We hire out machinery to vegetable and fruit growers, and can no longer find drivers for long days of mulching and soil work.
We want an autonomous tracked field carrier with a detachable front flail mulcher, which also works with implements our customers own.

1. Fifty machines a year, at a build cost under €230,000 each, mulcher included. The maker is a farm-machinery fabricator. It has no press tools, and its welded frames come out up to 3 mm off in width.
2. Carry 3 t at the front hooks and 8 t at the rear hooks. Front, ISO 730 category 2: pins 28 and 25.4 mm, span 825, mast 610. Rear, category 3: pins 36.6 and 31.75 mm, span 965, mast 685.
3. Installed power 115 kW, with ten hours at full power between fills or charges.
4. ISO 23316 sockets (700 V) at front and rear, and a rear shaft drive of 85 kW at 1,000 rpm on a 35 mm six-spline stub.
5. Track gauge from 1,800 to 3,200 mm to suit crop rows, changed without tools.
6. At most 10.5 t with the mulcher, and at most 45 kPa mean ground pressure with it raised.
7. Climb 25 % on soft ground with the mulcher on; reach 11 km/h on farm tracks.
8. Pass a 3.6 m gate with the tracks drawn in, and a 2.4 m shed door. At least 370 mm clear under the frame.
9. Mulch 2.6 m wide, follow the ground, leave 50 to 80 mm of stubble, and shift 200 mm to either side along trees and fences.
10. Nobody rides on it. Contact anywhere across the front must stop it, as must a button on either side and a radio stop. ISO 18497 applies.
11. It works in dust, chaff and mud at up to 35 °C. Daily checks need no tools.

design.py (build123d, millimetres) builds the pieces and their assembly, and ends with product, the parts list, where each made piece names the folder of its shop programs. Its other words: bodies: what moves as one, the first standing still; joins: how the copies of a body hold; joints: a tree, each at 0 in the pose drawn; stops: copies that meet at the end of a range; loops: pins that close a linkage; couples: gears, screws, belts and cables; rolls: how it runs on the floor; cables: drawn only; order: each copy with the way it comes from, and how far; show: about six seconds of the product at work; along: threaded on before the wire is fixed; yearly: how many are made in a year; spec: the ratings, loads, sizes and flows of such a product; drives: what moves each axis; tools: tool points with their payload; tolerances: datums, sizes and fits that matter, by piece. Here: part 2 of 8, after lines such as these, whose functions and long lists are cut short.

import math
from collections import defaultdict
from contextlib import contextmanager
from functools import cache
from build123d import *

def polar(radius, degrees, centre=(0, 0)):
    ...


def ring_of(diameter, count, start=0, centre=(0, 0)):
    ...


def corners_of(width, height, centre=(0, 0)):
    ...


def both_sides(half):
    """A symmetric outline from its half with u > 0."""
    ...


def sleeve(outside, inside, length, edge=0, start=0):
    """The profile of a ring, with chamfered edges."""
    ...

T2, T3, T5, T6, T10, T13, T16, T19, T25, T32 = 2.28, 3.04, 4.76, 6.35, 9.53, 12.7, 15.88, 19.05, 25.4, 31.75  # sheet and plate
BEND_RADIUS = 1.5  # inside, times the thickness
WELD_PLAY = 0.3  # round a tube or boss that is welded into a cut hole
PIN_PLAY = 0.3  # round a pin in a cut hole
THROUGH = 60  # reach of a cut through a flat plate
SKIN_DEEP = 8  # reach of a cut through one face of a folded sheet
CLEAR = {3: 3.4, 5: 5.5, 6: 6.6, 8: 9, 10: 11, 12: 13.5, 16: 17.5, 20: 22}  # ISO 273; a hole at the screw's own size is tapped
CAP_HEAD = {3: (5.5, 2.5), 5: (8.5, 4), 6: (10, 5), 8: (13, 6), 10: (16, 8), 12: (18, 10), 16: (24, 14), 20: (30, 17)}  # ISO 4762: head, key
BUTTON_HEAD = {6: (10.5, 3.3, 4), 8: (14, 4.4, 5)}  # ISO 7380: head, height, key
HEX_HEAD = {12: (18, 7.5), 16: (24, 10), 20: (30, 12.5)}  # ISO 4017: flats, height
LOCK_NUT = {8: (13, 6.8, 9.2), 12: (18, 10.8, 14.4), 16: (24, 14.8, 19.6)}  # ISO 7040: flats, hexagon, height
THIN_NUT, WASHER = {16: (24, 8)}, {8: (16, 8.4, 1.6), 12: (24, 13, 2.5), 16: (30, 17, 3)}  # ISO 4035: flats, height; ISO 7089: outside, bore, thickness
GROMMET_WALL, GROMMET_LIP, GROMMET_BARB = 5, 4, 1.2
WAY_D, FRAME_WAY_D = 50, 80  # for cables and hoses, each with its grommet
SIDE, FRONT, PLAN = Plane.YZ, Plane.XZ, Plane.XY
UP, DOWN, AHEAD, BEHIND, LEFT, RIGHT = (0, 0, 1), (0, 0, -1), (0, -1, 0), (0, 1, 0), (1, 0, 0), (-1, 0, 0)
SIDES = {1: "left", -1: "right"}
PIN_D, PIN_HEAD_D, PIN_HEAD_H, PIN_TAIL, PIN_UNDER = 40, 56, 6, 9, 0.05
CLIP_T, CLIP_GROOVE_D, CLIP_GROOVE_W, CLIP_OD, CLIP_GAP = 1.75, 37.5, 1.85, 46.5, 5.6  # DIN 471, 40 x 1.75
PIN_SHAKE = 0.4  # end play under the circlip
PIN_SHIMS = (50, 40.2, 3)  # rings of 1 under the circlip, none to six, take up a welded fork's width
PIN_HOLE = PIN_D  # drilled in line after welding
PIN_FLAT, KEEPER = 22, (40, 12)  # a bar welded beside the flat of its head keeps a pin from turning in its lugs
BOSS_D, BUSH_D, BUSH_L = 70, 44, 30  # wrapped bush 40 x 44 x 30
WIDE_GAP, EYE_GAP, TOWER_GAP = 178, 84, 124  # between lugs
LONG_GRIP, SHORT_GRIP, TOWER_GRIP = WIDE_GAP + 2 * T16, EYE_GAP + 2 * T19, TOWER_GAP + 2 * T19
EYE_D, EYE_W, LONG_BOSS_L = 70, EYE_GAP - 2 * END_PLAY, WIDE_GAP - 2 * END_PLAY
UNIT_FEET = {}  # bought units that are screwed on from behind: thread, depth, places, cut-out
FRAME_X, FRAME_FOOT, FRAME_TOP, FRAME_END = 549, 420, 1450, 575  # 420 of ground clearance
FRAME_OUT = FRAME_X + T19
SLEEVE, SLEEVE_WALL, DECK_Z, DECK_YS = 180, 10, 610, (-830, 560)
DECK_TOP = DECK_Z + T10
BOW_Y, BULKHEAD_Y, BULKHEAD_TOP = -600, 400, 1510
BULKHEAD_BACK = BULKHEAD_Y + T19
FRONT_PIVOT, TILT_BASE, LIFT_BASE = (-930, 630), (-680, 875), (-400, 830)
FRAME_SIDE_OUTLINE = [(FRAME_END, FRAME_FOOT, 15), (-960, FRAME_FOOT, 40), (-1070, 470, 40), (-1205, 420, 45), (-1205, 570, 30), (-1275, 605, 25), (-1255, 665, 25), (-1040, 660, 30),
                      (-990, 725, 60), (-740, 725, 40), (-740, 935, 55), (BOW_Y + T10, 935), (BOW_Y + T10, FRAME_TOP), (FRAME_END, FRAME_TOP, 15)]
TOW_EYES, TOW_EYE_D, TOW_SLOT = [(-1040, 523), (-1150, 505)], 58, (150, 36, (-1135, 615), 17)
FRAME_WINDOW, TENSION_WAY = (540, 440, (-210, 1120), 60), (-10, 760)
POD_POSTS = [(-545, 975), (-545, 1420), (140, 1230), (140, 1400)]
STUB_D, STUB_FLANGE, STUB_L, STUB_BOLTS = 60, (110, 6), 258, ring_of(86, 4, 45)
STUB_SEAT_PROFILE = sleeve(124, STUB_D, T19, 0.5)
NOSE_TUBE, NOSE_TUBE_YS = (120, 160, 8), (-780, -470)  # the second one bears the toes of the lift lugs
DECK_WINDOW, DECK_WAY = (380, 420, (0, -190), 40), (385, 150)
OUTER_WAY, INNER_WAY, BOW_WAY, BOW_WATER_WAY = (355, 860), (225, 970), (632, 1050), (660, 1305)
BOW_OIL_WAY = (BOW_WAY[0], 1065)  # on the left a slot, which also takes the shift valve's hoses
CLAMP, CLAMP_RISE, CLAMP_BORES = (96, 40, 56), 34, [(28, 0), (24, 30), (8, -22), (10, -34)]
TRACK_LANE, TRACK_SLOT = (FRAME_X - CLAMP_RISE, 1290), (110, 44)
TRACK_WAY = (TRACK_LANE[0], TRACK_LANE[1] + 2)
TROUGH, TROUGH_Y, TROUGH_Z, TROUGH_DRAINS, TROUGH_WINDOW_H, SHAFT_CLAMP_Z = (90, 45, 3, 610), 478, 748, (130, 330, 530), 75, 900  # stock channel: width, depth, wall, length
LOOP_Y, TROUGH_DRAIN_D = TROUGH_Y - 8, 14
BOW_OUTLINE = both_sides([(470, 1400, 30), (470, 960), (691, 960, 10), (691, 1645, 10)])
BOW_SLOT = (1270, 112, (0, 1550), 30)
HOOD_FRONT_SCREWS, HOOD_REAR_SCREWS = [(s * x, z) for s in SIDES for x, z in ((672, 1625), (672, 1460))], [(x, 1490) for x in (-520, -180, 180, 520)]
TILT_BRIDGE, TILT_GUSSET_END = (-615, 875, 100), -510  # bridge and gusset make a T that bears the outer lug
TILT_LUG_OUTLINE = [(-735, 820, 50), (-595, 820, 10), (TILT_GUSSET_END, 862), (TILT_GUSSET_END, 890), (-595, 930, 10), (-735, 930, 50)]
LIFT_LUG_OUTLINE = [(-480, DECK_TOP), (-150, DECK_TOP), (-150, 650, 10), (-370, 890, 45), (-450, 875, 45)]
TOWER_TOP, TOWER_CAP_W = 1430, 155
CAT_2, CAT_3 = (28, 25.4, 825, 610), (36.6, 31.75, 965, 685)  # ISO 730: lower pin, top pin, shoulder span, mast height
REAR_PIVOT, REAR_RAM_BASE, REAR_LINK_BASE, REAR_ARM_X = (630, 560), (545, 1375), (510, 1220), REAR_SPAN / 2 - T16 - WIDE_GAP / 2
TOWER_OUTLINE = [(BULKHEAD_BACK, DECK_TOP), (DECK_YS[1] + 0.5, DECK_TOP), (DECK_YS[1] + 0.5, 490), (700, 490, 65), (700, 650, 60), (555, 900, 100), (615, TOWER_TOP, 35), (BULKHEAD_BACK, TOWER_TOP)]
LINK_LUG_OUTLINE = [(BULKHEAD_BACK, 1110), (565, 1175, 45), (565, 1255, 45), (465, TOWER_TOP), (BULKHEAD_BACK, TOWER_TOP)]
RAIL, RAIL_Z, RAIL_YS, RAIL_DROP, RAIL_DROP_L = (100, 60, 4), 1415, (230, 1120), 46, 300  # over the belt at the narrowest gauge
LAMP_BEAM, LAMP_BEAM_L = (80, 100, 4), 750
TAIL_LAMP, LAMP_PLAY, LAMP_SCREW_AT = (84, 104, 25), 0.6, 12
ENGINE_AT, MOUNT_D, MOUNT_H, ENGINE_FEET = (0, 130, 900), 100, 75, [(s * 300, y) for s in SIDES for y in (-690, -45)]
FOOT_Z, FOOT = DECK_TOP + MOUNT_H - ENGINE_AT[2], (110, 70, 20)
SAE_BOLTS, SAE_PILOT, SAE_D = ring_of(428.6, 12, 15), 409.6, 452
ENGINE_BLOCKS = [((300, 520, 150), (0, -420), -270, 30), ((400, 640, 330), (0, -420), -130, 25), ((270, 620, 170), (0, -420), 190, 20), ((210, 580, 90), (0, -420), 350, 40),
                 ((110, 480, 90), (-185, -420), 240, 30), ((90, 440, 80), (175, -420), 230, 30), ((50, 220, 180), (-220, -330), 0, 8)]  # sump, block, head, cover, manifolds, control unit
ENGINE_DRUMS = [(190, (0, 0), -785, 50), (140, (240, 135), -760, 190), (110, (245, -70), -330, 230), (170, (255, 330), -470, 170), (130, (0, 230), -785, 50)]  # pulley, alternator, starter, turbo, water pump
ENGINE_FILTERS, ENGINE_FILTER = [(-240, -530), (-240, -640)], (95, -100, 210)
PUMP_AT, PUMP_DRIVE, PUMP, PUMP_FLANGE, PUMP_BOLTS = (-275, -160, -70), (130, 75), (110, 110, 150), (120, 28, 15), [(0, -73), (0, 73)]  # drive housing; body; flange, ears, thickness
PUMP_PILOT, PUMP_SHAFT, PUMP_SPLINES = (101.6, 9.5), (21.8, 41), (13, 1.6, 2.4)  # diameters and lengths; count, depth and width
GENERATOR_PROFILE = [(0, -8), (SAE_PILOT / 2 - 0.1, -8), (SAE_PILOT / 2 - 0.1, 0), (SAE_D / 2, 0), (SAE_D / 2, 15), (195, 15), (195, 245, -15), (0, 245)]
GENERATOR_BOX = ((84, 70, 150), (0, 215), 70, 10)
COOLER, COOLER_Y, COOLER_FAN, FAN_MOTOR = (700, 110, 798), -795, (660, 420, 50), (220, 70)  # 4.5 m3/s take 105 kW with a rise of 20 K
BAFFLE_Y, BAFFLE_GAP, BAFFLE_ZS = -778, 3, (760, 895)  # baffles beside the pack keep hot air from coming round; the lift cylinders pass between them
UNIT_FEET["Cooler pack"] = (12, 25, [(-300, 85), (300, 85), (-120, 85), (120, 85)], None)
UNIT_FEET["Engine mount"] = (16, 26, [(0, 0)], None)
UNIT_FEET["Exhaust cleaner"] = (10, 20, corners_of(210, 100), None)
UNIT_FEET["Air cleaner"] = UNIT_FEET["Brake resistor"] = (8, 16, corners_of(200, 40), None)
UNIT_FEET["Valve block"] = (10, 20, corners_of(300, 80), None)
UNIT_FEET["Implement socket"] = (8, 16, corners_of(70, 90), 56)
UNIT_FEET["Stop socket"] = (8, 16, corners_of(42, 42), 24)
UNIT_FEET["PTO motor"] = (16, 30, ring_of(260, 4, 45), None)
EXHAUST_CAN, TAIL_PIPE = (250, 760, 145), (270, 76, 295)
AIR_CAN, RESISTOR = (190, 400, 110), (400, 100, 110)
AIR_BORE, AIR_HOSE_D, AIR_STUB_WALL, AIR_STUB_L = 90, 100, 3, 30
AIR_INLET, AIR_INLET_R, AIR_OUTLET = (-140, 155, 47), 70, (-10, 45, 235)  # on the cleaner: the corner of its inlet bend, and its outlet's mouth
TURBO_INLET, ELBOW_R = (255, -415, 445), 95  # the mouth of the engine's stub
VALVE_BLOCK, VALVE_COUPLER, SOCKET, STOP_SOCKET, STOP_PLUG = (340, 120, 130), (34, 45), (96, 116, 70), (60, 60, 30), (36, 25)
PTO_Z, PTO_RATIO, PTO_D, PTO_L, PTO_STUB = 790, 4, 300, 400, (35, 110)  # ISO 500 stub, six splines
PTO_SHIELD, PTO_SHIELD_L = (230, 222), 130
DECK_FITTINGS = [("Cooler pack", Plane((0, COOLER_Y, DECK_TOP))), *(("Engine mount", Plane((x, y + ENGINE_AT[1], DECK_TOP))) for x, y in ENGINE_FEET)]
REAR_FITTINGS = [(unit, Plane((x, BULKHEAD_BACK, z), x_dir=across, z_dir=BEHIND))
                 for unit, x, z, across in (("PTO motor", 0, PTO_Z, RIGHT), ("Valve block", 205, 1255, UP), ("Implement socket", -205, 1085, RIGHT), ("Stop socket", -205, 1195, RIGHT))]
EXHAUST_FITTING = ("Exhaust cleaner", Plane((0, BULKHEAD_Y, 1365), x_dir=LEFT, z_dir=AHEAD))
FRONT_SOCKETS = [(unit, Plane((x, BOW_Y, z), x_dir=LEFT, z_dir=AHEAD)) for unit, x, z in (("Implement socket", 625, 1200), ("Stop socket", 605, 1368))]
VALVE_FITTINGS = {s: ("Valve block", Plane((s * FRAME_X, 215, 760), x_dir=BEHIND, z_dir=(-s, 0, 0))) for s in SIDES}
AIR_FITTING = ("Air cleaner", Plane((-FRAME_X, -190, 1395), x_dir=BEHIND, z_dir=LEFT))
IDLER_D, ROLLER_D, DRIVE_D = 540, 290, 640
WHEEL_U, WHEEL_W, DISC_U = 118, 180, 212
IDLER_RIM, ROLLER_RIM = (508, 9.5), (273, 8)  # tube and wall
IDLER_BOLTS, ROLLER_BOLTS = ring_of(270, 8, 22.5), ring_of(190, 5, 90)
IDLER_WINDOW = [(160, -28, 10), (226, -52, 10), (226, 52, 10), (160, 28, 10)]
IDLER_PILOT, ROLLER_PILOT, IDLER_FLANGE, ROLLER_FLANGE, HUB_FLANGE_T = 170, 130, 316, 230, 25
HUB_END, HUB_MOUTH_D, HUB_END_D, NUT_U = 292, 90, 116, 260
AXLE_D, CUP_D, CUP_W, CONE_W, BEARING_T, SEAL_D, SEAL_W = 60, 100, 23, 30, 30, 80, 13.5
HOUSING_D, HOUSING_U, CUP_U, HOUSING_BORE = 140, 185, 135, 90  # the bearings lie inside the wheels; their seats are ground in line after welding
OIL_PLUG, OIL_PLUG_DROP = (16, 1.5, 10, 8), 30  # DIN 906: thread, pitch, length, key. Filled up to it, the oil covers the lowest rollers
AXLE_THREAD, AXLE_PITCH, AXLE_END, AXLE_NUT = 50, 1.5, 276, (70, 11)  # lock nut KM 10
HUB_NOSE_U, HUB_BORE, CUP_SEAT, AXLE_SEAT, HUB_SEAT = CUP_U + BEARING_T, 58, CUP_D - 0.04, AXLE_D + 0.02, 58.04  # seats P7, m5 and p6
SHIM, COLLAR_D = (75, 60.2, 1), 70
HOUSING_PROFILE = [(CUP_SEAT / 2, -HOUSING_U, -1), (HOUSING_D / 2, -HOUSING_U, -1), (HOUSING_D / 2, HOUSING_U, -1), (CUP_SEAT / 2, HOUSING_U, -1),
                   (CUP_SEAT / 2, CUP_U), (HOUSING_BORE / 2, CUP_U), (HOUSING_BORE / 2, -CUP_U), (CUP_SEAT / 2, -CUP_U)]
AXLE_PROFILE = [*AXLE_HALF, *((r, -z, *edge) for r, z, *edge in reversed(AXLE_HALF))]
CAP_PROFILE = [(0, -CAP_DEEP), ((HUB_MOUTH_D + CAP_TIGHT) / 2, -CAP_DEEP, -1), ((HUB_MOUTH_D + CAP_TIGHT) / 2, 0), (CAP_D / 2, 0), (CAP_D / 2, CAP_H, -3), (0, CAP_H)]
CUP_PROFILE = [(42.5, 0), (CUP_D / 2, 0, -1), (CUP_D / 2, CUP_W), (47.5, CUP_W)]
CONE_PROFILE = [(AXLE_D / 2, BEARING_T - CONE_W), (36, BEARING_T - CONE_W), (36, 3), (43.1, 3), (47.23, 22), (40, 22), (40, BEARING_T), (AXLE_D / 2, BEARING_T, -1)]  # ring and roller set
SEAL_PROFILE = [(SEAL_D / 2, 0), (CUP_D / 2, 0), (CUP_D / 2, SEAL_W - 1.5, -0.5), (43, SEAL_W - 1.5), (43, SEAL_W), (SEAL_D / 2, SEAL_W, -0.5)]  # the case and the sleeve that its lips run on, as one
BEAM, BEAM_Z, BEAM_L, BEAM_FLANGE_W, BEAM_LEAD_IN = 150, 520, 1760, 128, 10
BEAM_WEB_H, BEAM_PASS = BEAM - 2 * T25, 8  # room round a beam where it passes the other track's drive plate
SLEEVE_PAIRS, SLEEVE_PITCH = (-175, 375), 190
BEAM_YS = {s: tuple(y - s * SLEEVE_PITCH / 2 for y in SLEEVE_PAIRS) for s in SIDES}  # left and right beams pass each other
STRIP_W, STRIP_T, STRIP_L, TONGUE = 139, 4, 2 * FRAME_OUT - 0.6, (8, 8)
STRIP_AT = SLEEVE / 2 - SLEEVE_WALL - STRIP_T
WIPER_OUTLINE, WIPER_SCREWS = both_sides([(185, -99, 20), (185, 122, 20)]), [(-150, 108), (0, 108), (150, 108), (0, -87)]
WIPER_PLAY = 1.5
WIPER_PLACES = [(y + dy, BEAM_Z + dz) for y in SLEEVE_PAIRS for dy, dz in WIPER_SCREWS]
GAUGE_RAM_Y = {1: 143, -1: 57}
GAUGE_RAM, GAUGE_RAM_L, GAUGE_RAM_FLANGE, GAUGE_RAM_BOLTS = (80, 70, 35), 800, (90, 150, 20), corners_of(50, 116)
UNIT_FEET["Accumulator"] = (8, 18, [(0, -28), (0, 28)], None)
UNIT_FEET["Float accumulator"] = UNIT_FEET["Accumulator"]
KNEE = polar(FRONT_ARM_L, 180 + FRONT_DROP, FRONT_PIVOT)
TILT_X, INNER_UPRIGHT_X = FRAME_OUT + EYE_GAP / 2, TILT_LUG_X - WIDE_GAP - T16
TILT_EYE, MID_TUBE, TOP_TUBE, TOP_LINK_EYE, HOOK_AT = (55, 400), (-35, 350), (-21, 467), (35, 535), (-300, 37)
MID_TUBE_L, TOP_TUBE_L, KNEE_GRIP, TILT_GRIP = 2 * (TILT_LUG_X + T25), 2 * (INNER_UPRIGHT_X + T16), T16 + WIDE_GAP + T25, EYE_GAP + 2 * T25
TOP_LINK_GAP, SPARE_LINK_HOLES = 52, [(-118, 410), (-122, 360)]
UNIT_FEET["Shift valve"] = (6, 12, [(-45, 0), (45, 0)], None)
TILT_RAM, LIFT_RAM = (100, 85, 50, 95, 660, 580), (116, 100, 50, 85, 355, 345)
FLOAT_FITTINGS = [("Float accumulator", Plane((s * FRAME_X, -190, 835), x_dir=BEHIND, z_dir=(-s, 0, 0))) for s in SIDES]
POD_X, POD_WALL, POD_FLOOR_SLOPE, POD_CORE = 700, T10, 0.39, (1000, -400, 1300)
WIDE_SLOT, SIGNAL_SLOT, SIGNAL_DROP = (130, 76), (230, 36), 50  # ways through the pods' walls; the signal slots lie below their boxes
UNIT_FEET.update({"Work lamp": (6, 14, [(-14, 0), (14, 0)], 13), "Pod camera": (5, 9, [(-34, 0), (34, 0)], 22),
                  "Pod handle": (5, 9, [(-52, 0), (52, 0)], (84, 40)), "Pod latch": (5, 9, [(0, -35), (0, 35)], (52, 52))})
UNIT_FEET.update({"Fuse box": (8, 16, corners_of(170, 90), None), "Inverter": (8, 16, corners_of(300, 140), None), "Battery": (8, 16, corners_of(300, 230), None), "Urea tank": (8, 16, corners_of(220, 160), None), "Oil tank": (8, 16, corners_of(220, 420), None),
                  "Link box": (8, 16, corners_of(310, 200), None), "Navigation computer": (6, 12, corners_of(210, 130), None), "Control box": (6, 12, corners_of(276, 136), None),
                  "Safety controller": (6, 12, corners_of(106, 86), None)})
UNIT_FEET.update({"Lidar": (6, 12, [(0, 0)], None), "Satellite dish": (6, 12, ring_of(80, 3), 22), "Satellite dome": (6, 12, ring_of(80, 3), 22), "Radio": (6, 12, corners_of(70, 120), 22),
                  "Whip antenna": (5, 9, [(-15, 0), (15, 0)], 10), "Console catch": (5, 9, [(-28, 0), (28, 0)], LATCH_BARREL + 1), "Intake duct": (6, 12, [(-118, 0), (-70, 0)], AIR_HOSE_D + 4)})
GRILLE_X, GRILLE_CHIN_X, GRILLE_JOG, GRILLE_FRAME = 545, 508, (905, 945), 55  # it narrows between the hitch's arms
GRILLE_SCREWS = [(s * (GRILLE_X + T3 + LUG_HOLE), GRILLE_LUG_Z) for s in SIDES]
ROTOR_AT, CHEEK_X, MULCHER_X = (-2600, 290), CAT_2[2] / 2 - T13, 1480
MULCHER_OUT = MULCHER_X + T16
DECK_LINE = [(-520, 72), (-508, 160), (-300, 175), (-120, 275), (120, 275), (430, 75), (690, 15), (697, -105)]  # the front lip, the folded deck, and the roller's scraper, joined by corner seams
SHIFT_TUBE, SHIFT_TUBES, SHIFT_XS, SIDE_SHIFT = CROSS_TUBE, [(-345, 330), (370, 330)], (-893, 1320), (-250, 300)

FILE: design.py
# A cylinder in the left cheek pushes a lug on the deck, whose gussets stand beside the deck's folds
SHIFT_RAM, SHIFT_RAM_L, SHIFT_RAM_FLANGE, SHIFT_RAM_BOLTS, SHIFT_RAM_AT = (52, 40, 25), 645, (100, 100, 20), corners_of(70, 70), (0, 380)
SHIFT_LUG_X, SHIFT_COLLAR, SHIFT_STUD, DECK_CROWN = 740, (40, 12), (16, 44), DECK_LINE[3][1] + T5
SHIFT_LUG_OUTLINE = both_sides([(115, DECK_CROWN), (115, 385, 10), (35, 420, 30)])
SHIFT_GUSSET_OUTLINE, SHIFT_GUSSET_Y = [(0, 0), (200, 0), (200, 12), (15, 100), (0, 100)], 100
PARKING_HOLES = [(-430, z - ROTOR_AT[1]) for z in (395, 431)]  # the stand is bolted here to park the mulcher
SHIFT_TUBE_L, FLAP_ROD_L = SHIFT_XS[1] - SHIFT_XS[0] + 52, MULCHER_X + MULCHER_OUT + 5
BRACKET_FEET = [(-490, -310), (250, 420)]
LOWER_PIN = (KNEE[0] + HOOK_AT[0] - ROTOR_AT[0], KNEE[1] + HOOK_AT[1] - ROTOR_AT[1])
MAST_PIN = (565, LOWER_PIN[1] + CAT_2[3])
COUPLER_LINK_AT, MAST_PIN_AT = (KNEE[0] + TOP_LINK_EYE[0], KNEE[1] + TOP_LINK_EYE[1]), (ROTOR_AT[0] + MAST_PIN[0], ROTOR_AT[1] + MAST_PIN[1])
CHEEK_OUTLINE = [(-560, 240, 30), (-270, 240, 40), (-150, 310, 60), (150, 310, 60), (290, 240, 40), (570, 240, 50), (570, 420, 50), (382, 610), (170, 767, 8), (-150, 767, 8),
                 (-293, 610, 15), (-400, 610, 15), (-560, 430, 30)]
CHEEK_EYE = (18, (20, 717))
GABLE_YS, GABLE_FOOT, GABLE_EAVE, GABLE_TOP, RIDGE_X = (-350, 330), 420, 600, 825, TOP_LINK_GAP / 2 + T13
GABLE_OUTLINE = both_sides([(CHEEK_X, GABLE_FOOT), (CHEEK_X, GABLE_EAVE), (RIDGE_X + 6, GABLE_TOP)])
GABLE_HOLE_D, GABLE_HOLES = 24, [(0, GABLE_TOP - 60), (0, GABLE_TOP - 110)]
GABLE_COVER_OUTLINE, GABLE_SCREWS = both_sides([(205, 688, 3), (205, 703, 3), (45, 805, 3)]), both_sides([(170, 705), (75, 765)])
VERGE_W, VERGE_L = 80, 390
RIDGE_OUTLINE = [(-400, GABLE_TOP), (390, GABLE_TOP), (595, 850, 30), (662, 955, 30), (658, 1015, 25), (585, 1040, 30), (350, 960, 40), (-255, 960, 40), (-440, 1078, 15), (-487, 1078, 15),
                 (-502, 970, 30)]
RIDGE_HOLES, RIDGE_SLOTS = [(-425, 1003), (616, 975)], [(76, 26, (-355, 945), 90), (70, 26, (485, 925), 90)]
ROOF_LINE, ROOF_L, ROOF_HOLE_D, ROOF_HOLES = [(RIDGE_X + 2, 885), (205, 785), (205, 720)], 540, 9, (-200, 0, 200)
RIDGE_STRAP, RIDGE_STRAP_YS = (30, 895, 966), (-200, 130)  # width, foot and top
MULCHER_MOTOR_AT, MULCHER_MOTOR_D, MULCHER_MOTOR_L, MOTOR_NOSE = (0, 467), 266, 390, (130, 70)
# The motor is bolted to a flange, which a neck joins to a foot on the end plate. Notches in the foot let the flange's bolts pass
MOTOR_FLANGE_D, MOTOR_NECK, MOTOR_NECK_L, MOTOR_FOOT, MOTOR_FOOT_BOLTS, MOTOR_FOOT_NOTCH = 274, (152.4, 8), 60, 226, ring_of(250, 4, 45), 40
MOTOR_FACE_X = MULCHER_X - T25 - MOTOR_NECK_L - T19
PULLEY_X, PULLEY_D, PULLEY_W, PULLEY_BORE, GROOVES, GROOVE = 1565, 219, 101, 50, range(-38, 39, 19), (16.3, 7, 14)  # five SPB grooves on a datum circle of 212
SHAFT_END, KEY, KEY_DEEP = PULLEY_X + PULLEY_W, (14, 9, 80), 5.5  # DIN 6885 key
GUARD_X, GUARD_BEVEL = 1676, 38
GUARD_OUTLINE = {"front": (-228, 70), "top": (-210, 660), "rear": (200, 630), "rear foot": (200, -10), "bottom": (95, -120), "front foot": (-95, -120)}  # each wall runs on to the next corner
GUARD_LUGS = [(wall, (y, z)) for wall, y in (("front", -215), ("rear", 200)) for z in (320, 580)]
TERMINAL_BOX, TERMINAL_BOX_AT, CHEEK_WAY, GUARD_WAY, GLAND_HOLE = (70, 110, 140), 150, (200, 480), (-150, 305), 22
STAND, STAND_L, STAND_AT, STAND_FOOT, STAND_BOLTS, STAND_HOLES = (56, 56, 4), 610, (-1162, 275), 205, (60, 140), range(395, 590, 36)
RECORDER = (200, 120, 60)
MOTOR_TRAVEL, JACK_LUG, JACK_OUT, JACK_Z, JACK_SCREW_L = (-30, 20), (50, 60), 27, 345, 100  # a screw lifts the motor in its slots to tension the belt
UNIT_FEET.update({"Mulcher motor": (12, 26, ring_of(230, 4), None), "Data recorder": (6, 12, corners_of(170, 90), None)})
RECORDER_AT = (0, 560)

# ---- Bumper. Its origin lies on the inside of the middle face, at the lower edge.
BUMPER_AT = (70, -3617, 550)
BUMPER_KNUCKLE, BUMPER_TIP, BUMPER_END, BUMPER_CREASE, BUMPER_H, BUMPER_END_H, BUMPER_LEAN, BUMPER_DEEP = 480, (1425, 150), 1430, 300, 395, 365, 25, 110
BUMPER_SWEEP = math.degrees(math.atan2(BUMPER_TIP[1], BUMPER_TIP[0] - BUMPER_KNUCKLE))
BUMPER_CORNER = (1040, 157, 222)  # where the corner facet leaves the crease, its foot's height, its depth at the top
PAD_SECTION = [(0, 0), (0, 157), (-250, 130), (-250, 12)]
PAD_SEAM, SWITCH_STRIP, SWITCH_STRIP_Z = 2, (20, 30, 900), 75
BUMPER_ARM_OUTLINE = [(-416, 275, 20), (-416, 480, 20), (BUMPER_AT[1] - ROTOR_AT[0], 545), (BUMPER_AT[1] - ROTOR_AT[0], 280)]
BUMPER_ARM_WINDOW, BUMPER_BOLTS = [(-620, 325, 25), (-620, 455, 25), (-950, 490, 25), (-950, 325, 25)], [(-520, 310), (-520, 410), (-445, 310), (-445, 440)]
RADAR, RADAR_RIBS, EYE_CAMERA = (120, 44, 112), (12, 100), (52, 48, 66)
STOP_BOX, STOP_BOX_AT, STOP_BOX_PORTS = (200, 60, 40), (130, 65), [(x, 0) for x in range(-77, 78, 22)]  # the junction of the stop circuit, inside the bumper
UNIT_FEET.update({"Radar": (6, 12, [(-42, 0), (42, 0)], 14), "Bumper camera": (5, 9, [(-17, 0), (17, 0)], 14), "Stop junction box": (6, 12, corners_of(170, 36), None)})

# ---- Cables and hoses: diameter and finish, and the lanes that they share but for the mulcher's
ORANGE, RUBBER = "#e0661c rubber", "black rubber"
# Shielded 700 V cables. Single cores: 50 mm2 for 200 A, 16 mm2 for 100 A. Sheathed, with earth core and signal pairs: 25 mm2 for 125 A, 2.5 mm2 for the fan
CORE, THIN_CORE, MOTOR_CABLE, FAN_CABLE = (16, ORANGE), (11, ORANGE), (28, ORANGE), (13, ORANGE)
STARTER, EARTH, FEED, SIGNAL, LEAD, STOP_TRUNK = (14, "red rubber"), (14, RUBBER), (8, "red rubber"), (8, RUBBER), (5, RUBBER), (10, RUBBER)
# Oil at 85 l/min: bores of 38, 19 and 25 give 1.2, 5 and 2.9 m/s. The cylinders' hoses have bores of 10, the rear lift's of 12
SUCTION, PRESSURE, RETURN, HOSE, WIDE_HOSE = (48, RUBBER), (29, RUBBER), (35, RUBBER), (17, RUBBER), (20, RUBBER)
FUEL, COOLANT, INTAKE, CHARGE_AIR, EXHAUST, WATER, TWIN_WATER = (10, RUBBER), (36, RUBBER), (AIR_HOSE_D, RUBBER), (60, RUBBER), (70, "stainless steel"), (16, RUBBER), (24, RUBBER)
# Looms: each member with its place across the loom
LINK_PAIR, RESISTOR_PAIR = ([(core, (s * core[0] / 2, 0)) for s in SIDES] for core in (CORE, THIN_CORE))
SOCKET_LOOM = [*LINK_PAIR, (LEAD, (0, CORE[0] / 2))]  # with the interlock's pilot
THREE_PHASE = [*((CORE, polar(9.3, a)) for a in (90, 210, 330)), (LEAD, polar(12.6, 270))]  # with the resolver's lead
RAM_LOOM, WIDE_RAM_LOOM = ([*((hose, (s * hose[0] / 2, 0)) for s in SIDES), (LEAD, (0, hose[0] / 2))] for hose in (HOSE, WIDE_HOSE))  # with the stroke encoder's lead
CABLE_BEND = 3.1  # radius, times the diameter
POWER_X, SIGNAL_X, POWER_Z, SIGNAL_Z = 630, 672, 1565, 1612  # between frame and pods, and over the engine
PAST_TILT_X = (TILT_X + TILT_RAM[0] / 2 + POD_X) / 2  # between the left tilt cylinder and its pod


# ---- Sketches and features
def outline(corners):
    """A face from its corners, with their roundings and chamfers."""
    points, edges, ends = [Vector(c[0], c[1]) for c in corners], [], []
    for k, corner in enumerate(corners):
        p, size = points[k], corner[2] if len(corner) > 2 else 0
        back, on = (points[k - 1] - p).normalized(), (points[(k + 1) % len(points)] - p).normalized()
        half = math.radians(back.get_angle(on)) / 2
        reach = size / math.tan(half) if size > 0 else -size
        ends.append((p + back * reach, p + on * reach, p + (back + on).normalized() * (size / math.sin(half) - size) if size > 0 else None))
    for k, (first, last, middle) in enumerate(ends):
        if (ends[k - 1][1] - first).length > 1e-6:
            edges.append(Edge.make_line(ends[k - 1][1], first))
        if middle is not None:
            edges.append(Edge.make_three_point_arc(first, middle, last))
        elif (last - first).length > 1e-6:
            edges.append(Edge.make_line(first, last))
    face = Face(Wire(edges))
    return face if face.normal_at().Z > 0 else -face


def window(width, height, centre=(0, 0), radius=0):
    return outline([(*c, radius) for c in corners_of(width, height, centre)])


def disc(diameter, centre=(0, 0)):
    return Face(Wire.make_circle(diameter / 2, Plane((*centre, 0))))


def annulus(outside, inside, centre=(0, 0)):
    return Face(disc(outside, centre).outer_wire(), [disc(inside, centre).outer_wire()])


def hexagon(flats):
    return outline(ring_of(flats / math.cos(math.pi / 6), 6))


def wrap_edges(circles):
    """Arcs and straights of a band round circles (u, v, radius), which are listed anticlockwise."""
    leave = []
    for (u, v, r), (u2, v2, r2) in zip(circles, [*circles[1:], circles[0]]):
        leave.append(math.degrees(math.atan2(v2 - v, u2 - u) - math.acos((r - r2) / math.hypot(u2 - u, v2 - v))))
    edges = []
    for k, (u, v, r) in enumerate(circles):
        span, (u2, v2, r2) = (leave[k] - leave[k - 1]) % 360, circles[(k + 1) % len(circles)]
        edges.append(Edge.make_three_point_arc(*(polar(r, leave[k - 1] + span * f, (u, v)) for f in (0, 0.5, 1))))
        edges.append(Edge.make_line(polar(r, leave[k], (u, v)), polar(r2, leave[k], (u2, v2))))
    return edges


def wrap(*circles, grow=0):
    return Face(Wire(wrap_edges([(u, v, r + grow) for u, v, r in circles])))


def slot(length, width, centre=(0, 0), turned=0, grow=0):
    """A slot with round ends, along u or turned from it."""
    return wrap(*((*polar((length - width) / 2, turned + a, centre), width / 2) for a in (0, 180)), grow=grow)


def pad(plane, face, amount, mode=Mode.ADD):
    """Extrudes faces along the plane's normal."""
    extrude([plane * f for f in (face if isinstance(face, list) else [face])], amount, dir=plane.z_dir, mode=mode)


def cut(plane, faces, reach=THROUGH):
    pad(plane.offset(-reach), faces, 2 * reach, Mode.SUBTRACT)


def holes(plane, diameter, places, reach=THROUGH):
    cut(plane, [disc(diameter, p) for p in places], reach)


def turn(profile, place=Location(), mode=Mode.ADD):
    revolve(place * (Plane.XZ * outline(profile)), Axis(place.position, Plane(place).z_dir), mode=mode)


def block(size, centre=(0, 0), start=0, radius=0, mode=Mode.ADD):
    pad(PLAN.offset(start), window(size[0], size[1], centre, radius), size[2], mode)


def round_tube(outside, wall, length):
    """A sawn tube along x, centred."""
    pad(SIDE.offset(-length / 2), annulus(outside, outside - 2 * wall), length)


def box_tube(width, height, wall, length):
    """A sawn hollow section along x, centred; its corners are rounded to twice the wall."""
    pad(SIDE.offset(-length / 2), Face(window(width, height, radius=2 * wall).outer_wire(), [window(width - 2 * wall, height - 2 * wall, radius=wall).outer_wire()]), length)


def tapped_feet(unit):
    thread, depth, places, _ = UNIT_FEET[unit]
    pad(PLAN, [disc(thread, p) for p in places], depth, Mode.SUBTRACT)


def unit_holes(fittings, reach=SKIN_DEEP):
    """Screw holes and cut-outs in a panel for the units that sit on it."""
    for unit, plane in fittings:
        thread, _, places, opening = UNIT_FEET[unit]
        faces = [disc(CLEAR[thread], p) for p in places]
        if opening:
            faces.append(window(*opening, radius=5) if isinstance(opening, tuple) else disc(opening))
        cut(plane, faces, reach)


# ---- Faceted sheet metal
def plane_through(a, b, c, inside):
    """The plane through three points, as (point, normal), facing away from inside."""
    a, b, c = Vector(a), Vector(b), Vector(c)
    normal = (b - a).cross(c - a).normalized()
    return a, normal if normal.dot(a - Vector(inside)) > 0 else -normal


def clipped(polygon, point, normal):
    """What is left of a polygon behind a plane."""
    kept = []
    for p, q in zip(polygon, [*polygon[1:], polygon[0]]):
        dp, dq = (p - point).dot(normal), (q - point).dot(normal)
        if dp <= 1e-6:
            kept.append(p)
        if min(dp, dq) < -1e-6 and max(dp, dq) > 1e-6:
            kept.append(p + (q - p) * (dp / (dp - dq)))
    return kept


def facet(hull, name, inset=0):
    """One face of the convex body that the hull's planes bound, anticlockwise seen from outside."""
    point, normal = (Vector(v) for v in hull[name])
    plane = Plane(point, z_dir=normal)
    polygon = [plane.from_local_coords((*c, 0)) for c in corners_of(20000, 20000)]
    for other, (p, n) in hull.items():
        if other != name:
            polygon = clipped(polygon, Vector(p) - Vector(n) * inset, Vector(n))
    return polygon


def on_facet(hull, name, near, lift=0, across=LEFT):
    """The plane of a facet, lifted by a sheet's thickness, with its origin nearest to a point."""
    point, normal = (Vector(v) for v in hull[name])
    return Plane(Vector(near) + normal * (lift - (Vector(near) - point).dot(normal)), x_dir=Vector(across) - normal * normal.dot(Vector(across)), z_dir=normal)


def mirrored_hull(hull):
    return {name: tuple(Vector(-Vector(v).X, Vector(v).Y, Vector(v).Z) for v in plane) for name, plane in hull.items()}


def flat_facet(hull, name, plane, radius=0):
    """A facet as a sketch in its own plane."""
    return outline([(*tuple(plane.to_local_coords(p))[:2], radius) for p in facet(hull, name)])


def strip(points, x0, x1):
    """Facets along x through a side view; the metal lies to the left of the line."""
    return [[Vector(x0, *a), Vector(x1, *a), Vector(x1, *b), Vector(x0, *b)] for a, b in zip(points, points[1:])]


def folded(facets, t, radii=None):
    """A sheet on the outside of a chain of facets, bent where one meets the next; radii holds the inside radius of bends that are rolled."""
    facets, solids = [list(f) for f in facets], []
    normals = [sum((p.cross(q) for p, q in zip(f, [*f[1:], f[0]])), Vector()).normalized() for f in facets]
    seams = [next((p, q) for p, q in zip(f, [*f[1:], f[0]]) if all(any((v - w).length < 0.01 for w in g) for v in (p, q))) for f, g in zip(facets, facets[1:])]
    for k, (p, q) in enumerate(seams):
        along, n, m = (q - p).normalized(), normals[k], normals[k + 1]
        angle, convex = n.get_angle(m), n.cross(m).dot(along) > 0
        radius = (radii or {}).get(k, BEND_RADIUS * t) + (0 if convex else t)
        setback = radius * math.tan(math.radians(angle / 2))
        outs = along.cross(n), m.cross(along)
        ends = []
        for i, out in enumerate(outs):
            facets[k + i] = clipped(facets[k + i], p - out * setback, out)
            ends.append(sorted(((v - p).dot(along), j) for j, v in enumerate(facets[k + i]) if abs((v - p).dot(out) + setback) < 1e-4))
        low, high = max(e[0][0] for e in ends), min(e[-1][0] for e in ends)
        for i, out in enumerate(outs):
            facets[k + i][ends[i][0][1]], facets[k + i][ends[i][-1][1]] = (p - out * setback + along * s for s in (low, high))
        a, b = (p - outs[0] * setback + along * s for s in (low, high))
        axis = Axis(a - n * radius, along) if convex else Axis(a + n * radius, -along)
        solids.append(Solid.revolve(Face(Wire.make_polygon([a, b, b + n * t, a + n * t])), angle, axis))
    solids += [Solid.extrude(Face(Wire.make_polygon(f)), n * t) for f, n in zip(facets, normals)]
    return solids[0].fuse(*solids[1:], tol=1e-4).solid()


def faceted(rings):
    """A solid with flat faces through a row of sections, each a ring of as many points."""
    faces = [ring[:1] + ring[k:k + 2] for ring in (rings[0], rings[-1]) for k in range(1, len(ring) - 1)]
    for a, b in zip(rings, rings[1:]):
        faces += [corners for k in range(len(a)) for corners in ((a[k - 1], a[k], b[k]), (a[k - 1], b[k], b[k - 1]))]
    return Solid(Shell([Face(Wire.make_polygon(corners)) for corners in faces])).fix()


def pin_profile(grip):
    """A headed pin with a circlip groove; its head bears on z = 0."""
    r, groove, end = (PIN_D - PIN_UNDER) / 2, -grip - PIN_SHIMS[2] - PIN_SHAKE, -grip - PIN_TAIL
    return [(0, end), (r, end, -1), (r, groove - CLIP_GROOVE_W), (CLIP_GROOVE_D / 2, groove - CLIP_GROOVE_W), (CLIP_GROOVE_D / 2, groove), (r, groove),
            (r, 0), (PIN_HEAD_D / 2, 0), (PIN_HEAD_D / 2, PIN_HEAD_H, -1), (0, PIN_HEAD_H)]


def pivot_pin(grip):
    turn(pin_profile(grip))
    cut(PLAN, window(PIN_HEAD_D, PIN_HEAD_D, (0, -PIN_FLAT - PIN_HEAD_D / 2)), PIN_HEAD_H + 1)


def flanged_profile(diameter, length):
    """A pin whose flange is screwed on; it bears on z = 0."""
    r, (flange, high) = (diameter - PIN_UNDER) / 2, STUB_FLANGE
    return [(0, -length), (r, -length, -1.5), (r, 0), (flange / 2, 0), (flange / 2, high, -1), (0, high)]


def seated_profile(outside, length, seat_d, seat_l, bore):
    """A weld-in sleeve with a seat at each end, centred."""
    half, seat = length / 2, length / 2 - seat_l
    return [(seat_d / 2, -half, -0.5), (outside / 2, -half, -1), (outside / 2, half, -1), (seat_d / 2, half, -0.5), (seat_d / 2, seat), (bore / 2, seat), (bore / 2, -seat), (seat_d / 2, -seat)]


def boss_profile(length):
    return seated_profile(BOSS_D, length, BUSH_D, BUSH_L, PIN_D + 2)


# ---- Standard parts
def make_cap_screw(d, length):
    head, key = CAP_HEAD[d]
    with BuildPart() as part:
        turn([(0, -length), (d / 2, -length), (d / 2, 0), (head / 2, 0), (head / 2, d), (0, d)])
        pad(PLAN.offset(d), hexagon(key), -0.55 * d, Mode.SUBTRACT)
    return part.part


def make_button_screw(d, length):
    head, high, key = BUTTON_HEAD[d]
    with BuildPart() as part:
        turn([(0, -length), (d / 2, -length), (d / 2, 0), (head / 2, 0), (0.44 * head, 0.55 * high), (0.27 * head, high), (0, high)])
        pad(PLAN.offset(high), hexagon(key), -0.6 * high, Mode.SUBTRACT)
    return part.part


def make_hex_bolt(d, length):
    flats, high = HEX_HEAD[d]
    with BuildPart() as part:
        pad(PLAN, disc(d), -length)
        pad(PLAN, hexagon(flats), high)
    return part.part


def make_lock_nut(d):
    flats, body, high = LOCK_NUT[d]
    with BuildPart() as part:
        pad(PLAN, hexagon(flats), body)
        turn(sleeve(0.94 * flats, 0, high))
        holes(PLAN, d, [(0, 0)])
    return part.part


def make_thin_nut(d):
    flats, high = THIN_NUT[d]
    with BuildPart() as part:
        pad(PLAN, hexagon(flats), high)
        holes(PLAN, d, [(0, 0)])
    return part.part


def make_washer(d):
    with BuildPart() as part:
        turn(sleeve(*WASHER[d]))
    return part.part


def grommet(hole, panel):
    seat, bore = hole / 2, hole / 2 - GROMMET_WALL
    turn([(bore, -GROMMET_LIP - 1), (seat - 1, -GROMMET_LIP - 1), (seat + GROMMET_BARB, -1), (seat + GROMMET_BARB, 0), (seat, 0), (seat, panel),
          (seat + GROMMET_WALL, panel), (seat + GROMMET_WALL, panel + GROMMET_LIP), (bore, panel + GROMMET_LIP)])


def slot_grommet(size, panel):
    pad(PLAN.offset(-GROMMET_LIP), slot(*size, grow=GROMMET_BARB), GROMMET_LIP)
    pad(PLAN, slot(*size), panel)
    pad(PLAN.offset(panel), slot(*size, grow=GROMMET_WALL), GROMMET_LIP)
    cut(PLAN, slot(*size, grow=-GROMMET_WALL))


def make_grommet():
    with BuildPart() as part:
        grommet(WAY_D, T10)
    return part.part


def make_frame_grommet():
    with BuildPart() as part:
        grommet(FRAME_WAY_D, T19)
    return part.part


def make_bulkhead_grommet():
    with BuildPart() as part:
        slot_grommet(TRACK_SLOT, T19)
    return part.part


def make_cable_clamp():
    with BuildPart() as part:
        block(CLAMP, (2, 0), radius=4)
        cut(FRONT, [disc(diameter, (u, CLAMP_RISE)) for diameter, u in CLAMP_BORES])
    return part.part


def make_circlip():
    with BuildPart() as part:
        turn(sleeve(CLIP_OD, CLIP_GROOVE_D, CLIP_T))
        cut(PLAN, window(CLIP_GAP, CLIP_OD / 2, (0, -CLIP_OD / 2)))
    return part.part


def make_pin_shims():
    with BuildPart() as part:
        turn(sleeve(*PIN_SHIMS))
    return part.part


def make_pivot_bush():
    with BuildPart() as part:
        turn(sleeve(BUSH_D, PIN_D, BUSH_L, 0.4))
    return part.part


# ---- Pins and bosses
def make_long_pin():
    with BuildPart() as part:
        pivot_pin(LONG_GRIP)
    return part.part


def make_short_pin():
    with BuildPart() as part:
        pivot_pin(SHORT_GRIP)
    return part.part


def make_tower_pin():
    with BuildPart() as part:
        pivot_pin(TOWER_GRIP)
    return part.part


def make_tilt_pin():
    with BuildPart() as part:
        pivot_pin(TILT_GRIP)
    return part.part


def make_pin_keeper():
    with BuildPart() as part:
        block((*KEEPER, T6))
    return part.part


def make_long_boss():
    with BuildPart() as part:
        turn(boss_profile(LONG_BOSS_L))
    return part.part


# ---- Main frame
def make_frame_side():
    with BuildPart() as part:
        pad(SIDE, outline(FRAME_SIDE_OUTLINE), T19)
        cut(SIDE, [window(*FRAME_WINDOW), window(*TOW_SLOT), *(window(SLEEVE + WELD_PLAY, SLEEVE + WELD_PLAY, (y, BEAM_Z), 2 * SLEEVE_WALL) for ys in BEAM_YS.values() for y in ys)])
        holes(SIDE, TOW_EYE_D, TOW_EYES)
        holes(SIDE, 2 * STUB_SEAT_PROFILE[1][0] + WELD_PLAY, [FRONT_PIVOT])
        holes(SIDE, 8, WIPER_PLACES)
        holes(SIDE, PIN_HOLE, [TILT_BASE])
        holes(SIDE, CLEAR[16], POD_POSTS)
        holes(SIDE, GAUGE_RAM[0] + 1, [(y, BEAM_Z) for y in GAUGE_RAM_Y.values()])
        holes(SIDE, 12, [(y + dy, BEAM_Z + dz) for y in GAUGE_RAM_Y.values() for dy, dz in GAUGE_RAM_BOLTS])
        holes(SIDE, FRAME_WAY_D, [TENSION_WAY])
        cut(SIDE, window(TROUGH[0] - 2 * TROUGH[2], TROUGH_WINDOW_H, (TROUGH_Y, TROUGH_Z + TROUGH_WINDOW_H / 2), 8))
        unit_holes([(unit, plane.offset(FRAME_X)) for unit, plane in (AIR_FITTING, VALVE_FITTINGS[1], FLOAT_FITTINGS[0])], THROUGH)
    return part.part


def make_gauge_sleeve():
    with BuildPart() as part:
        box_tube(SLEEVE, SLEEVE, SLEEVE_WALL, 2 * FRAME_OUT)
    return part.part


def make_cable_trough():
    width, depth, wall, length = TROUGH
    with BuildPart() as part:
        block((length, width, depth))
        block((length, width - 2 * wall, depth), start=wall, mode=Mode.SUBTRACT)
        holes(PLAN, TROUGH_DRAIN_D, [(x - length / 2, 0) for x in TROUGH_DRAINS])
    return part.part

def make_belly_plate():
    with BuildPart() as part:
        block((2 * FRAME_X, SLEEVE_PITCH + SLEEVE - 4 * SLEEVE_WALL, T10))
    return part.part


def tongues(play=0):
    """Where the tongues of a sleeve's four wear strips lie, about its axis."""
    return [Rot(0, 0, 90 * k) * window(TONGUE[0] + play, STRIP_T + play, (s * (STRIP_W - TONGUE[0]) / 2, STRIP_AT + STRIP_T / 2)) for k in range(4) for s in SIDES]


def beam_section(play, y=0, z=0):
    """The outline of a gauge beam and of the welds in its corners."""
    half, flange, web = BEAM / 2 + play, BEAM_FLANGE_W / 2 + play, BEAM_WEB_H / 2 + play
    quarter = [(half, web), (flange, web + half - flange), (flange, half)]
    return outline([(y + u, z + v) for u, v in both_sides([*((u, -v) for u, v in reversed(quarter)), *quarter])])


def make_wear_strip():
    with BuildPart() as part:
        block((STRIP_L + 2 * TONGUE[1], STRIP_W, STRIP_T))
        cut(PLAN, [window(2 * TONGUE[1], STRIP_W - 2 * TONGUE[0], (s * (STRIP_L / 2 + TONGUE[1]), 0)) for s in SIDES])
    return part.part


def make_wiper_plate():
    with BuildPart() as part:
        pad(SIDE, outline(WIPER_OUTLINE), T5)
        for s in SIDES:
            cut(SIDE.shift_origin((0, s * SLEEVE_PITCH / 2, 0)), [beam_section(WIPER_PLAY), *tongues(0.5)])
        holes(SIDE, CLEAR[8], WIPER_SCREWS)
    return part.part


def make_stub_seat():
    with BuildPart() as part:
        turn(STUB_SEAT_PROFILE)
        holes(PLAN, 8, STUB_BOLTS)
    return part.part


def make_nose_tube():
    with BuildPart() as part:
        box_tube(*NOSE_TUBE, 2 * FRAME_X)
    return part.part


def make_deck():
    with BuildPart() as part:
        pad(PLAN, window(2 * FRAME_X, DECK_YS[1] - DECK_YS[0], (0, sum(DECK_YS) / 2)), T10)
        cut(PLAN, window(*DECK_WINDOW))
        holes(PLAN, WAY_D, [(s * DECK_WAY[0], DECK_WAY[1]) for s in SIDES])
        unit_holes([(unit, plane.offset(-DECK_TOP)) for unit, plane in DECK_FITTINGS], THROUGH)
    return part.part


def make_bulkhead():
    face = FRONT.offset(-BULKHEAD_BACK)
    with BuildPart() as part:
        pad(face, window(2 * FRAME_X, BULKHEAD_TOP - DECK_TOP, (0, (BULKHEAD_TOP + DECK_TOP) / 2)), T19)
        holes(face, FRAME_WAY_D, both_sides([OUTER_WAY, INNER_WAY]))
        cut(face, [slot(*TRACK_SLOT, way, 90) for way in both_sides([TRACK_WAY])])
        holes(face, 8, HOOD_REAR_SCREWS)
        unit_holes([*REAR_FITTINGS, EXHAUST_FITTING], THROUGH)
    return part.part


def make_front_bow():
    with BuildPart() as part:
        pad(FRONT, outline(BOW_OUTLINE), -T10)
        cut(FRONT, window(*BOW_SLOT))
        holes(FRONT, 8, HOOD_FRONT_SCREWS + GRILLE_SCREWS)
        holes(FRONT, WAY_D, [(-BOW_WAY[0], BOW_WAY[1]), BOW_WATER_WAY])
        cut(FRONT, slot(*WIDE_SLOT, BOW_OIL_WAY, 90))
        unit_holes([(unit, plane.offset(BOW_Y)) for unit, plane in FRONT_SOCKETS], THROUGH)
    return part.part


def make_tilt_lug():
    with BuildPart() as part:
        pad(SIDE, outline(TILT_LUG_OUTLINE), T19)
        holes(SIDE, PIN_HOLE, [TILT_BASE])
    return part.part


def make_tilt_bridge():
    with BuildPart() as part:
        pad(FRONT, window(EYE_GAP, TILT_BRIDGE[2]), -T19)
    return part.part


def make_tilt_gusset():
    with BuildPart() as part:
        length = TILT_GUSSET_END - TILT_BRIDGE[0] - T19
        block((EYE_GAP, length, T19), (0, T19 + length / 2), -T19 / 2)
    return part.part


def make_lift_lug():
    with BuildPart() as part:
        pad(SIDE, outline(LIFT_LUG_OUTLINE), T19)
        holes(SIDE, PIN_HOLE, [LIFT_BASE])
    return part.part


def make_hitch_tower():
    with BuildPart() as part:
        pad(SIDE, outline(TOWER_OUTLINE), T16)
        holes(SIDE, PIN_HOLE, [REAR_PIVOT, REAR_RAM_BASE])
    return part.part


def make_tower_cap():
    with BuildPart() as part:
        pad(PLAN, window(2 * FRAME_X, TOWER_CAP_W, (0, TOWER_CAP_W / 2)), T19)
    return part.part


def make_link_lug():
    with BuildPart() as part:
        pad(SIDE, outline(LINK_LUG_OUTLINE), T19)
        holes(SIDE, PIN_HOLE, [REAR_LINK_BASE])
    return part.part


def mitred_rail(length):
    """A rail tube from x = -length to its mitre at x = 0."""
    box_tube(*RAIL, 2 * length)
    split(bisect_by=Plane((0, 0, 0), z_dir=Vector(1, 0, 0).rotate(Axis.Y, RAIL_DROP / 2)), keep=Keep.BOTTOM)


def make_rear_rail():
    with BuildPart() as part:
        mitred_rail(RAIL_YS[1] - RAIL_YS[0])
    return part.part


def make_rail_drop():
    with BuildPart() as part:
        mitred_rail(RAIL_DROP_L)
    return part.part


def make_lamp_beam():
    with BuildPart() as part:
        box_tube(*LAMP_BEAM, LAMP_BEAM_L)
        holes(FRONT.offset(-LAMP_BEAM[0] / 2), CLEAR[6], [(s * (LAMP_BEAM_L / 2 - LAMP_SCREW_AT), 0) for s in SIDES], SKIN_DEEP)
    return part.part


def make_tail_lamp():
    width, height, wall = LAMP_BEAM
    with BuildPart() as part:
        block(TAIL_LAMP, radius=10)
        pad(PLAN, window(width - 2 * wall - LAMP_PLAY, height - 2 * wall - LAMP_PLAY, radius=wall + LAMP_PLAY), -TAIL_LAMP[2])
        pad(Plane((width / 2, 0, -LAMP_SCREW_AT), z_dir=RIGHT), disc(6), wall + 15, Mode.SUBTRACT)
    return part.part


# ---- Power unit
PUMP_SEAT = Plane(PUMP_AT, x_dir=LEFT, z_dir=AHEAD)


def pump_flange(width):
    ears = [(*p, PUMP_FLANGE[1] / 2) for p in PUMP_BOLTS]
    return wrap(ears[0], (0, 0, width / 2), ears[1], (0, 0, width / 2))


def pump_spline(play=0):
    """The section of the pump's shaft, or with play of the socket that drives it; its flanks are straight."""
    (count, deep, width), tip = PUMP_SPLINES, PUMP_SHAFT[0] / 2 + play
    tooth = [(tip - deep, -width * 0.6 - play), (tip, -width * 0.35 - play), (tip, width * 0.35 + play), (tip - deep, width * 0.6 + play)]
    return outline([tuple(Vector(p).rotate(Axis.Z, 360 * k / count))[:2] for k in range(count) for p in tooth])


def make_engine():
    with BuildPart() as part:
        for size, centre, start, radius in ENGINE_BLOCKS:
            block(size, centre, start, radius)
        for diameter, centre, y, length in ENGINE_DRUMS:
            pad(FRONT.offset(-y), disc(diameter, centre), -length)
        pad(PLAN.offset(ENGINE_FILTER[1]), [disc(ENGINE_FILTER[0], p) for p in ENGINE_FILTERS], ENGINE_FILTER[2])
        pad(FRONT, disc(SAE_D), 110)
        air_stub(Plane(TURBO_INLET), 100)
        for x, y in ENGINE_FEET:
            block((2 * FOOT[0], *FOOT[1:]), (math.copysign(abs(x) - 65, x), y), FOOT_Z, 10)
            block((70, FOOT[1], 110), (math.copysign(165, x), y), FOOT_Z)
        pad(FRONT, disc(SAE_PILOT), 12, Mode.SUBTRACT)
        pad(FRONT, [disc(10, p) for p in SAE_BOLTS], 22, Mode.SUBTRACT)
        holes(PLAN.offset(FOOT_Z), CLEAR[16], ENGINE_FEET, FOOT[2] + 1)
        pad(PUMP_SEAT, [pump_flange(PUMP_DRIVE[0]), window(PUMP_DRIVE[0], PUMP_DRIVE[0], (PUMP_DRIVE[0] / 2, 0))], -PUMP_DRIVE[1])
        pad(PUMP_SEAT, disc(PUMP_PILOT[0]), -PUMP_PILOT[1] - 1, Mode.SUBTRACT)
        pad(PUMP_SEAT, pump_spline(0.05), -PUMP_SHAFT[1] - 3, Mode.SUBTRACT)
        pad(PUMP_SEAT, [disc(12, p) for p in PUMP_BOLTS], -25, Mode.SUBTRACT)
    return part.part


def make_generator():
    with BuildPart() as part:
        turn(GENERATOR_PROFILE)
        block(*GENERATOR_BOX)
        holes(PLAN, CLEAR[10], SAE_BOLTS, 16)
    return part.part


def make_hydraulic_pump():
    with BuildPart() as part:
        pad(PLAN, pump_flange(PUMP_FLANGE[0]), PUMP_FLANGE[2])
        block(PUMP, radius=30)
        turn(sleeve(PUMP_PILOT[0] - 0.05, 0, PUMP_PILOT[1] + 1, 0.8, -PUMP_PILOT[1]))
        pad(PLAN, pump_spline(), -PUMP_SHAFT[1])
        holes(PLAN, CLEAR[12], PUMP_BOLTS)
    return part.part


def make_engine_mount():
    with BuildPart() as part:
        turn(sleeve(MOUNT_D, 0, MOUNT_H, 3))
        tapped_feet("Engine mount")
        pad(PLAN.offset(MOUNT_H), disc(16), -26, Mode.SUBTRACT)
    return part.part


def make_cooler_pack():
    (width, depth, height), (fan, middle, shroud) = COOLER, COOLER_FAN
    with BuildPart() as part:
        block(COOLER, radius=10)
        block((width, 60, 30), (0, depth / 2 + 20))
        pad(FRONT.offset(-depth / 2), disc(fan, (0, middle)), -shroud)
        pad(FRONT.offset(-depth / 2 - shroud), disc(fan - 20, (0, middle)), shroud - 10, Mode.SUBTRACT)
        pad(FRONT.offset(-depth / 2), disc(FAN_MOTOR[0], (0, middle)), -FAN_MOTOR[1])
        pad(FRONT.offset(depth / 2), [window(width / 4 - 25, height - 120, ((k - 1.5) * (width / 4 - 5), height / 2)) for k in range(4)], -10, Mode.SUBTRACT)
        tapped_feet("Cooler pack")
    return part.part


def baffle(edge):
    """A plate from beside the cooler pack to an edge in the front view."""
    inner = COOLER[0] / 2 + BAFFLE_GAP
    with BuildPart() as part:
        pad(FRONT.offset(-T3 / 2), outline([(inner, edge[0][1]), *edge, (inner, edge[-1][1])]), T3)
    return part.part


def make_deck_baffle():
    return baffle([(GRILLE_CHIN_X - BAFFLE_GAP, z) for z in (DECK_TOP, BAFFLE_ZS[0])])


def make_grille_baffle():
    return baffle([(GRILLE_CHIN_X, BAFFLE_ZS[1]), (GRILLE_CHIN_X, GRILLE_JOG[0]), (GRILLE_X, GRILLE_JOG[1], 8), (GRILLE_X, DECK_TOP + COOLER[2])])


def canister(unit, diameter, length, stand_off):
    """A drum along x on two saddles."""
    pad(SIDE.offset(-length / 2), disc(diameter, (0, stand_off)), length)
    for x, y in UNIT_FEET[unit][2][1::2]:
        block((40, 2 * abs(y) + 30, stand_off), (x, 0))
    tapped_feet(unit)


def make_exhaust_cleaner():
    x, diameter, length = TAIL_PIPE
    with BuildPart() as part:
        canister("Exhaust cleaner", *EXHAUST_CAN)
        pad(FRONT, annulus(diameter, diameter - 4, (x, EXHAUST_CAN[2])), -length)
    return part.part


def air_stub(mouth, length):
    """A stub for a hose of AIR_BORE, which ends on a plane."""
    pad(mouth, disc(AIR_BORE), -length)
    pad(mouth, disc(AIR_BORE - 2 * AIR_STUB_WALL), -AIR_STUB_L, Mode.SUBTRACT)


def make_air_cleaner():
    (u, v, w), r = AIR_INLET, AIR_INLET_R
    riser = Plane((u, v - r, w), z_dir=BEHIND)
    with BuildPart() as part:
        pad(riser, disc(AIR_BORE), r - v + AIR_STUB_L + 10)
        revolve(riser * disc(AIR_BORE), Axis((u - r, v - r, w), UP), 90)
        air_stub(Plane((u - r - AIR_STUB_L, v, w), z_dir=RIGHT), AIR_STUB_L)
        canister("Air cleaner", *AIR_CAN)
        air_stub(Plane(AIR_OUTLET), AIR_OUTLET[2] - AIR_CAN[2])
    return part.part


def make_intake_elbow():
    """From the turbo's stub, whose mouth lies at z = 0, toward -x. A clip lies round each end."""
    ends = Plane.XY, Plane((-ELBOW_R, 0, ELBOW_R), z_dir=LEFT)
    with BuildPart() as part:
        revolve(annulus(AIR_HOSE_D, AIR_BORE), Axis((-ELBOW_R, 0, 0), AHEAD), 90)
        for end in ends:
            pad(end, annulus(AIR_HOSE_D, AIR_BORE), 5 - AIR_STUB_L)
            pad(end.offset(-6), annulus(AIR_HOSE_D + 2, AIR_BORE), -12)
    return part.part


def make_brake_resistor():
    with BuildPart() as part:
        cased_unit("Brake resistor", RESISTOR)
    return part.part


def make_valve_block():
    with BuildPart() as part:
        block(VALVE_BLOCK, radius=5)
        pad(PLAN.offset(VALVE_BLOCK[2]), [disc(VALVE_COUPLER[0], (x, y)) for x in (-120, -40, 40, 120) for y in (-28, 28)], VALVE_COUPLER[1])  # 1/2 inch push-pull couplers
        tapped_feet("Valve block")
    return part.part


def make_implement_socket():
    with BuildPart() as part:
        block(SOCKET, radius=12)
        pad(PLAN.offset(SOCKET[2]), disc(70), 25)  # ISO 23316 face
        tapped_feet("Implement socket")
    return part.part


def make_stop_socket():
    with BuildPart() as part:
        cased_unit("Stop socket", STOP_SOCKET, [(0, 0)], STOP_PLUG, 6)
    return part.part


def make_pto_motor():
    with BuildPart() as part:
        turn(sleeve(PTO_D, 0, PTO_L, 8))
        pad(PLAN.offset(PTO_L), annulus(*PTO_SHIELD), PTO_SHIELD_L)
        turn([(0, 60), (90, 60), (90, 260), (25.05, 260), (25.05, PTO_L), (0, PTO_L)], mode=Mode.SUBTRACT)
        tapped_feet("PTO motor")
    return part.part


def make_pto_shaft():
    diameter, length = PTO_STUB
    with BuildPart() as part:
        turn([(0, 60.5), (89, 60.5), (89, 259.5), (25, 259.5), (25, PTO_L + 10), (diameter / 2, PTO_L + 10), (diameter / 2, PTO_L + length, -2), (0, PTO_L + length)])
        pad(PLAN.offset(PTO_L + length), spline_gaps(diameter), -76, Mode.SUBTRACT)
    return part.part


# ---- Wheels and axles
def hub_profile(pilot, flange):
    face = DISC_U - HUB_FLANGE_T
    return [(HUB_BORE / 2, HUB_NOSE_U, -1), (SEAL_D / 2, HUB_NOSE_U, -1.5), (SEAL_D / 2, face - 1.5), (SEAL_D / 2 + 1.5, face),
            (flange / 2, face), (flange / 2, DISC_U, -1), (pilot / 2, DISC_U), (pilot / 2, DISC_U + T13 + 2), (HUB_END_D / 2, HUB_END), (HUB_MOUTH_D / 2, HUB_END, -1), (HUB_MOUTH_D / 2, NUT_U), (HUB_BORE / 2, NUT_U, -1)]


def make_idler_hub():
    with BuildPart() as part:
        turn(hub_profile(IDLER_PILOT, IDLER_FLANGE))
        holes(PLAN.offset(DISC_U), 20, IDLER_BOLTS, HUB_FLANGE_T + 1)
    return part.part


def make_roller_hub():
    with BuildPart() as part:
        turn(hub_profile(ROLLER_PILOT, ROLLER_FLANGE))
        holes(PLAN.offset(DISC_U), 16, ROLLER_BOLTS, HUB_FLANGE_T + 1)
    return part.part


def make_hub_cap():
    with BuildPart() as part:
        turn(CAP_PROFILE)
    return part.part


def make_axle():
    with BuildPart() as part:
        turn(AXLE_PROFILE)
    return part.part


def make_axle_housing():
    with BuildPart() as part:
        turn(HOUSING_PROFILE)
        pad(SIDE, disc(OIL_PLUG[0]), HOUSING_D, Mode.SUBTRACT)
    return part.part


def make_oil_plug():
    diameter, pitch, length, key = OIL_PLUG
    with BuildPart() as part:
        turn(sleeve(diameter, 0, length, 0.6 * pitch, -length))
        pad(PLAN, hexagon(key), -length / 2, Mode.SUBTRACT)
    return part.part


def make_bearing_cup():
    with BuildPart() as part:
        turn(CUP_PROFILE)
    return part.part


def make_bearing_cone():
    with BuildPart() as part:
        turn(CONE_PROFILE)
    return part.part


def make_axle_seal():
    with BuildPart() as part:
        turn(SEAL_PROFILE)
    return part.part


def make_axle_shim():
    with BuildPart() as part:
        turn(sleeve(*SHIM))
    return part.part


def make_axle_nut():
    with BuildPart() as part:
        turn(sleeve(AXLE_NUT[0], AXLE_THREAD, AXLE_NUT[1]))
        cut(PLAN, [window(6, 6, p) for p in ring_of(AXLE_NUT[0], 4)])
    return part.part


def make_idler_rim():
    with BuildPart() as part:
        round_tube(*IDLER_RIM, WHEEL_W)
    return part.part


def make_roller_rim():
    with BuildPart() as part:
        round_tube(*ROLLER_RIM, WHEEL_W)
    return part.part


def make_idler_disc():
    with BuildPart() as part:
        pad(PLAN, disc(IDLER_RIM[0] - 2 * IDLER_RIM[1] - WELD_PLAY), T13)
        holes(PLAN, IDLER_PILOT + PIN_PLAY, [(0, 0)])
        holes(PLAN, CLEAR[20], IDLER_BOLTS)
        cut(PLAN, [Rot(0, 0, 360 * k / len(IDLER_BOLTS)) * outline(IDLER_WINDOW) for k in range(len(IDLER_BOLTS))])
    return part.part


def make_roller_disc():
    with BuildPart() as part:
        pad(PLAN, disc(ROLLER_RIM[0] - 2 * ROLLER_RIM[1] - WELD_PLAY), T13)
        holes(PLAN, ROLLER_PILOT + PIN_PLAY, [(0, 0)])
        holes(PLAN, CLEAR[16], ROLLER_BOLTS)
    return part.part


def tyre_profile(wheel, rim):
    """A rubber tread, vulcanised onto its rim."""
    return [(rim / 2, -WHEEL_W / 2), (wheel / 2, -WHEEL_W / 2, -3), (wheel / 2, WHEEL_W / 2, -3), (rim / 2, WHEEL_W / 2)]


def make_idler_tyre():
    with BuildPart() as part:
        turn(tyre_profile(IDLER_D, IDLER_RIM[0]))
    return part.part


def make_roller_tyre():
    with BuildPart() as part:
        turn(tyre_profile(ROLLER_D, ROLLER_RIM[0]))
    return part.part
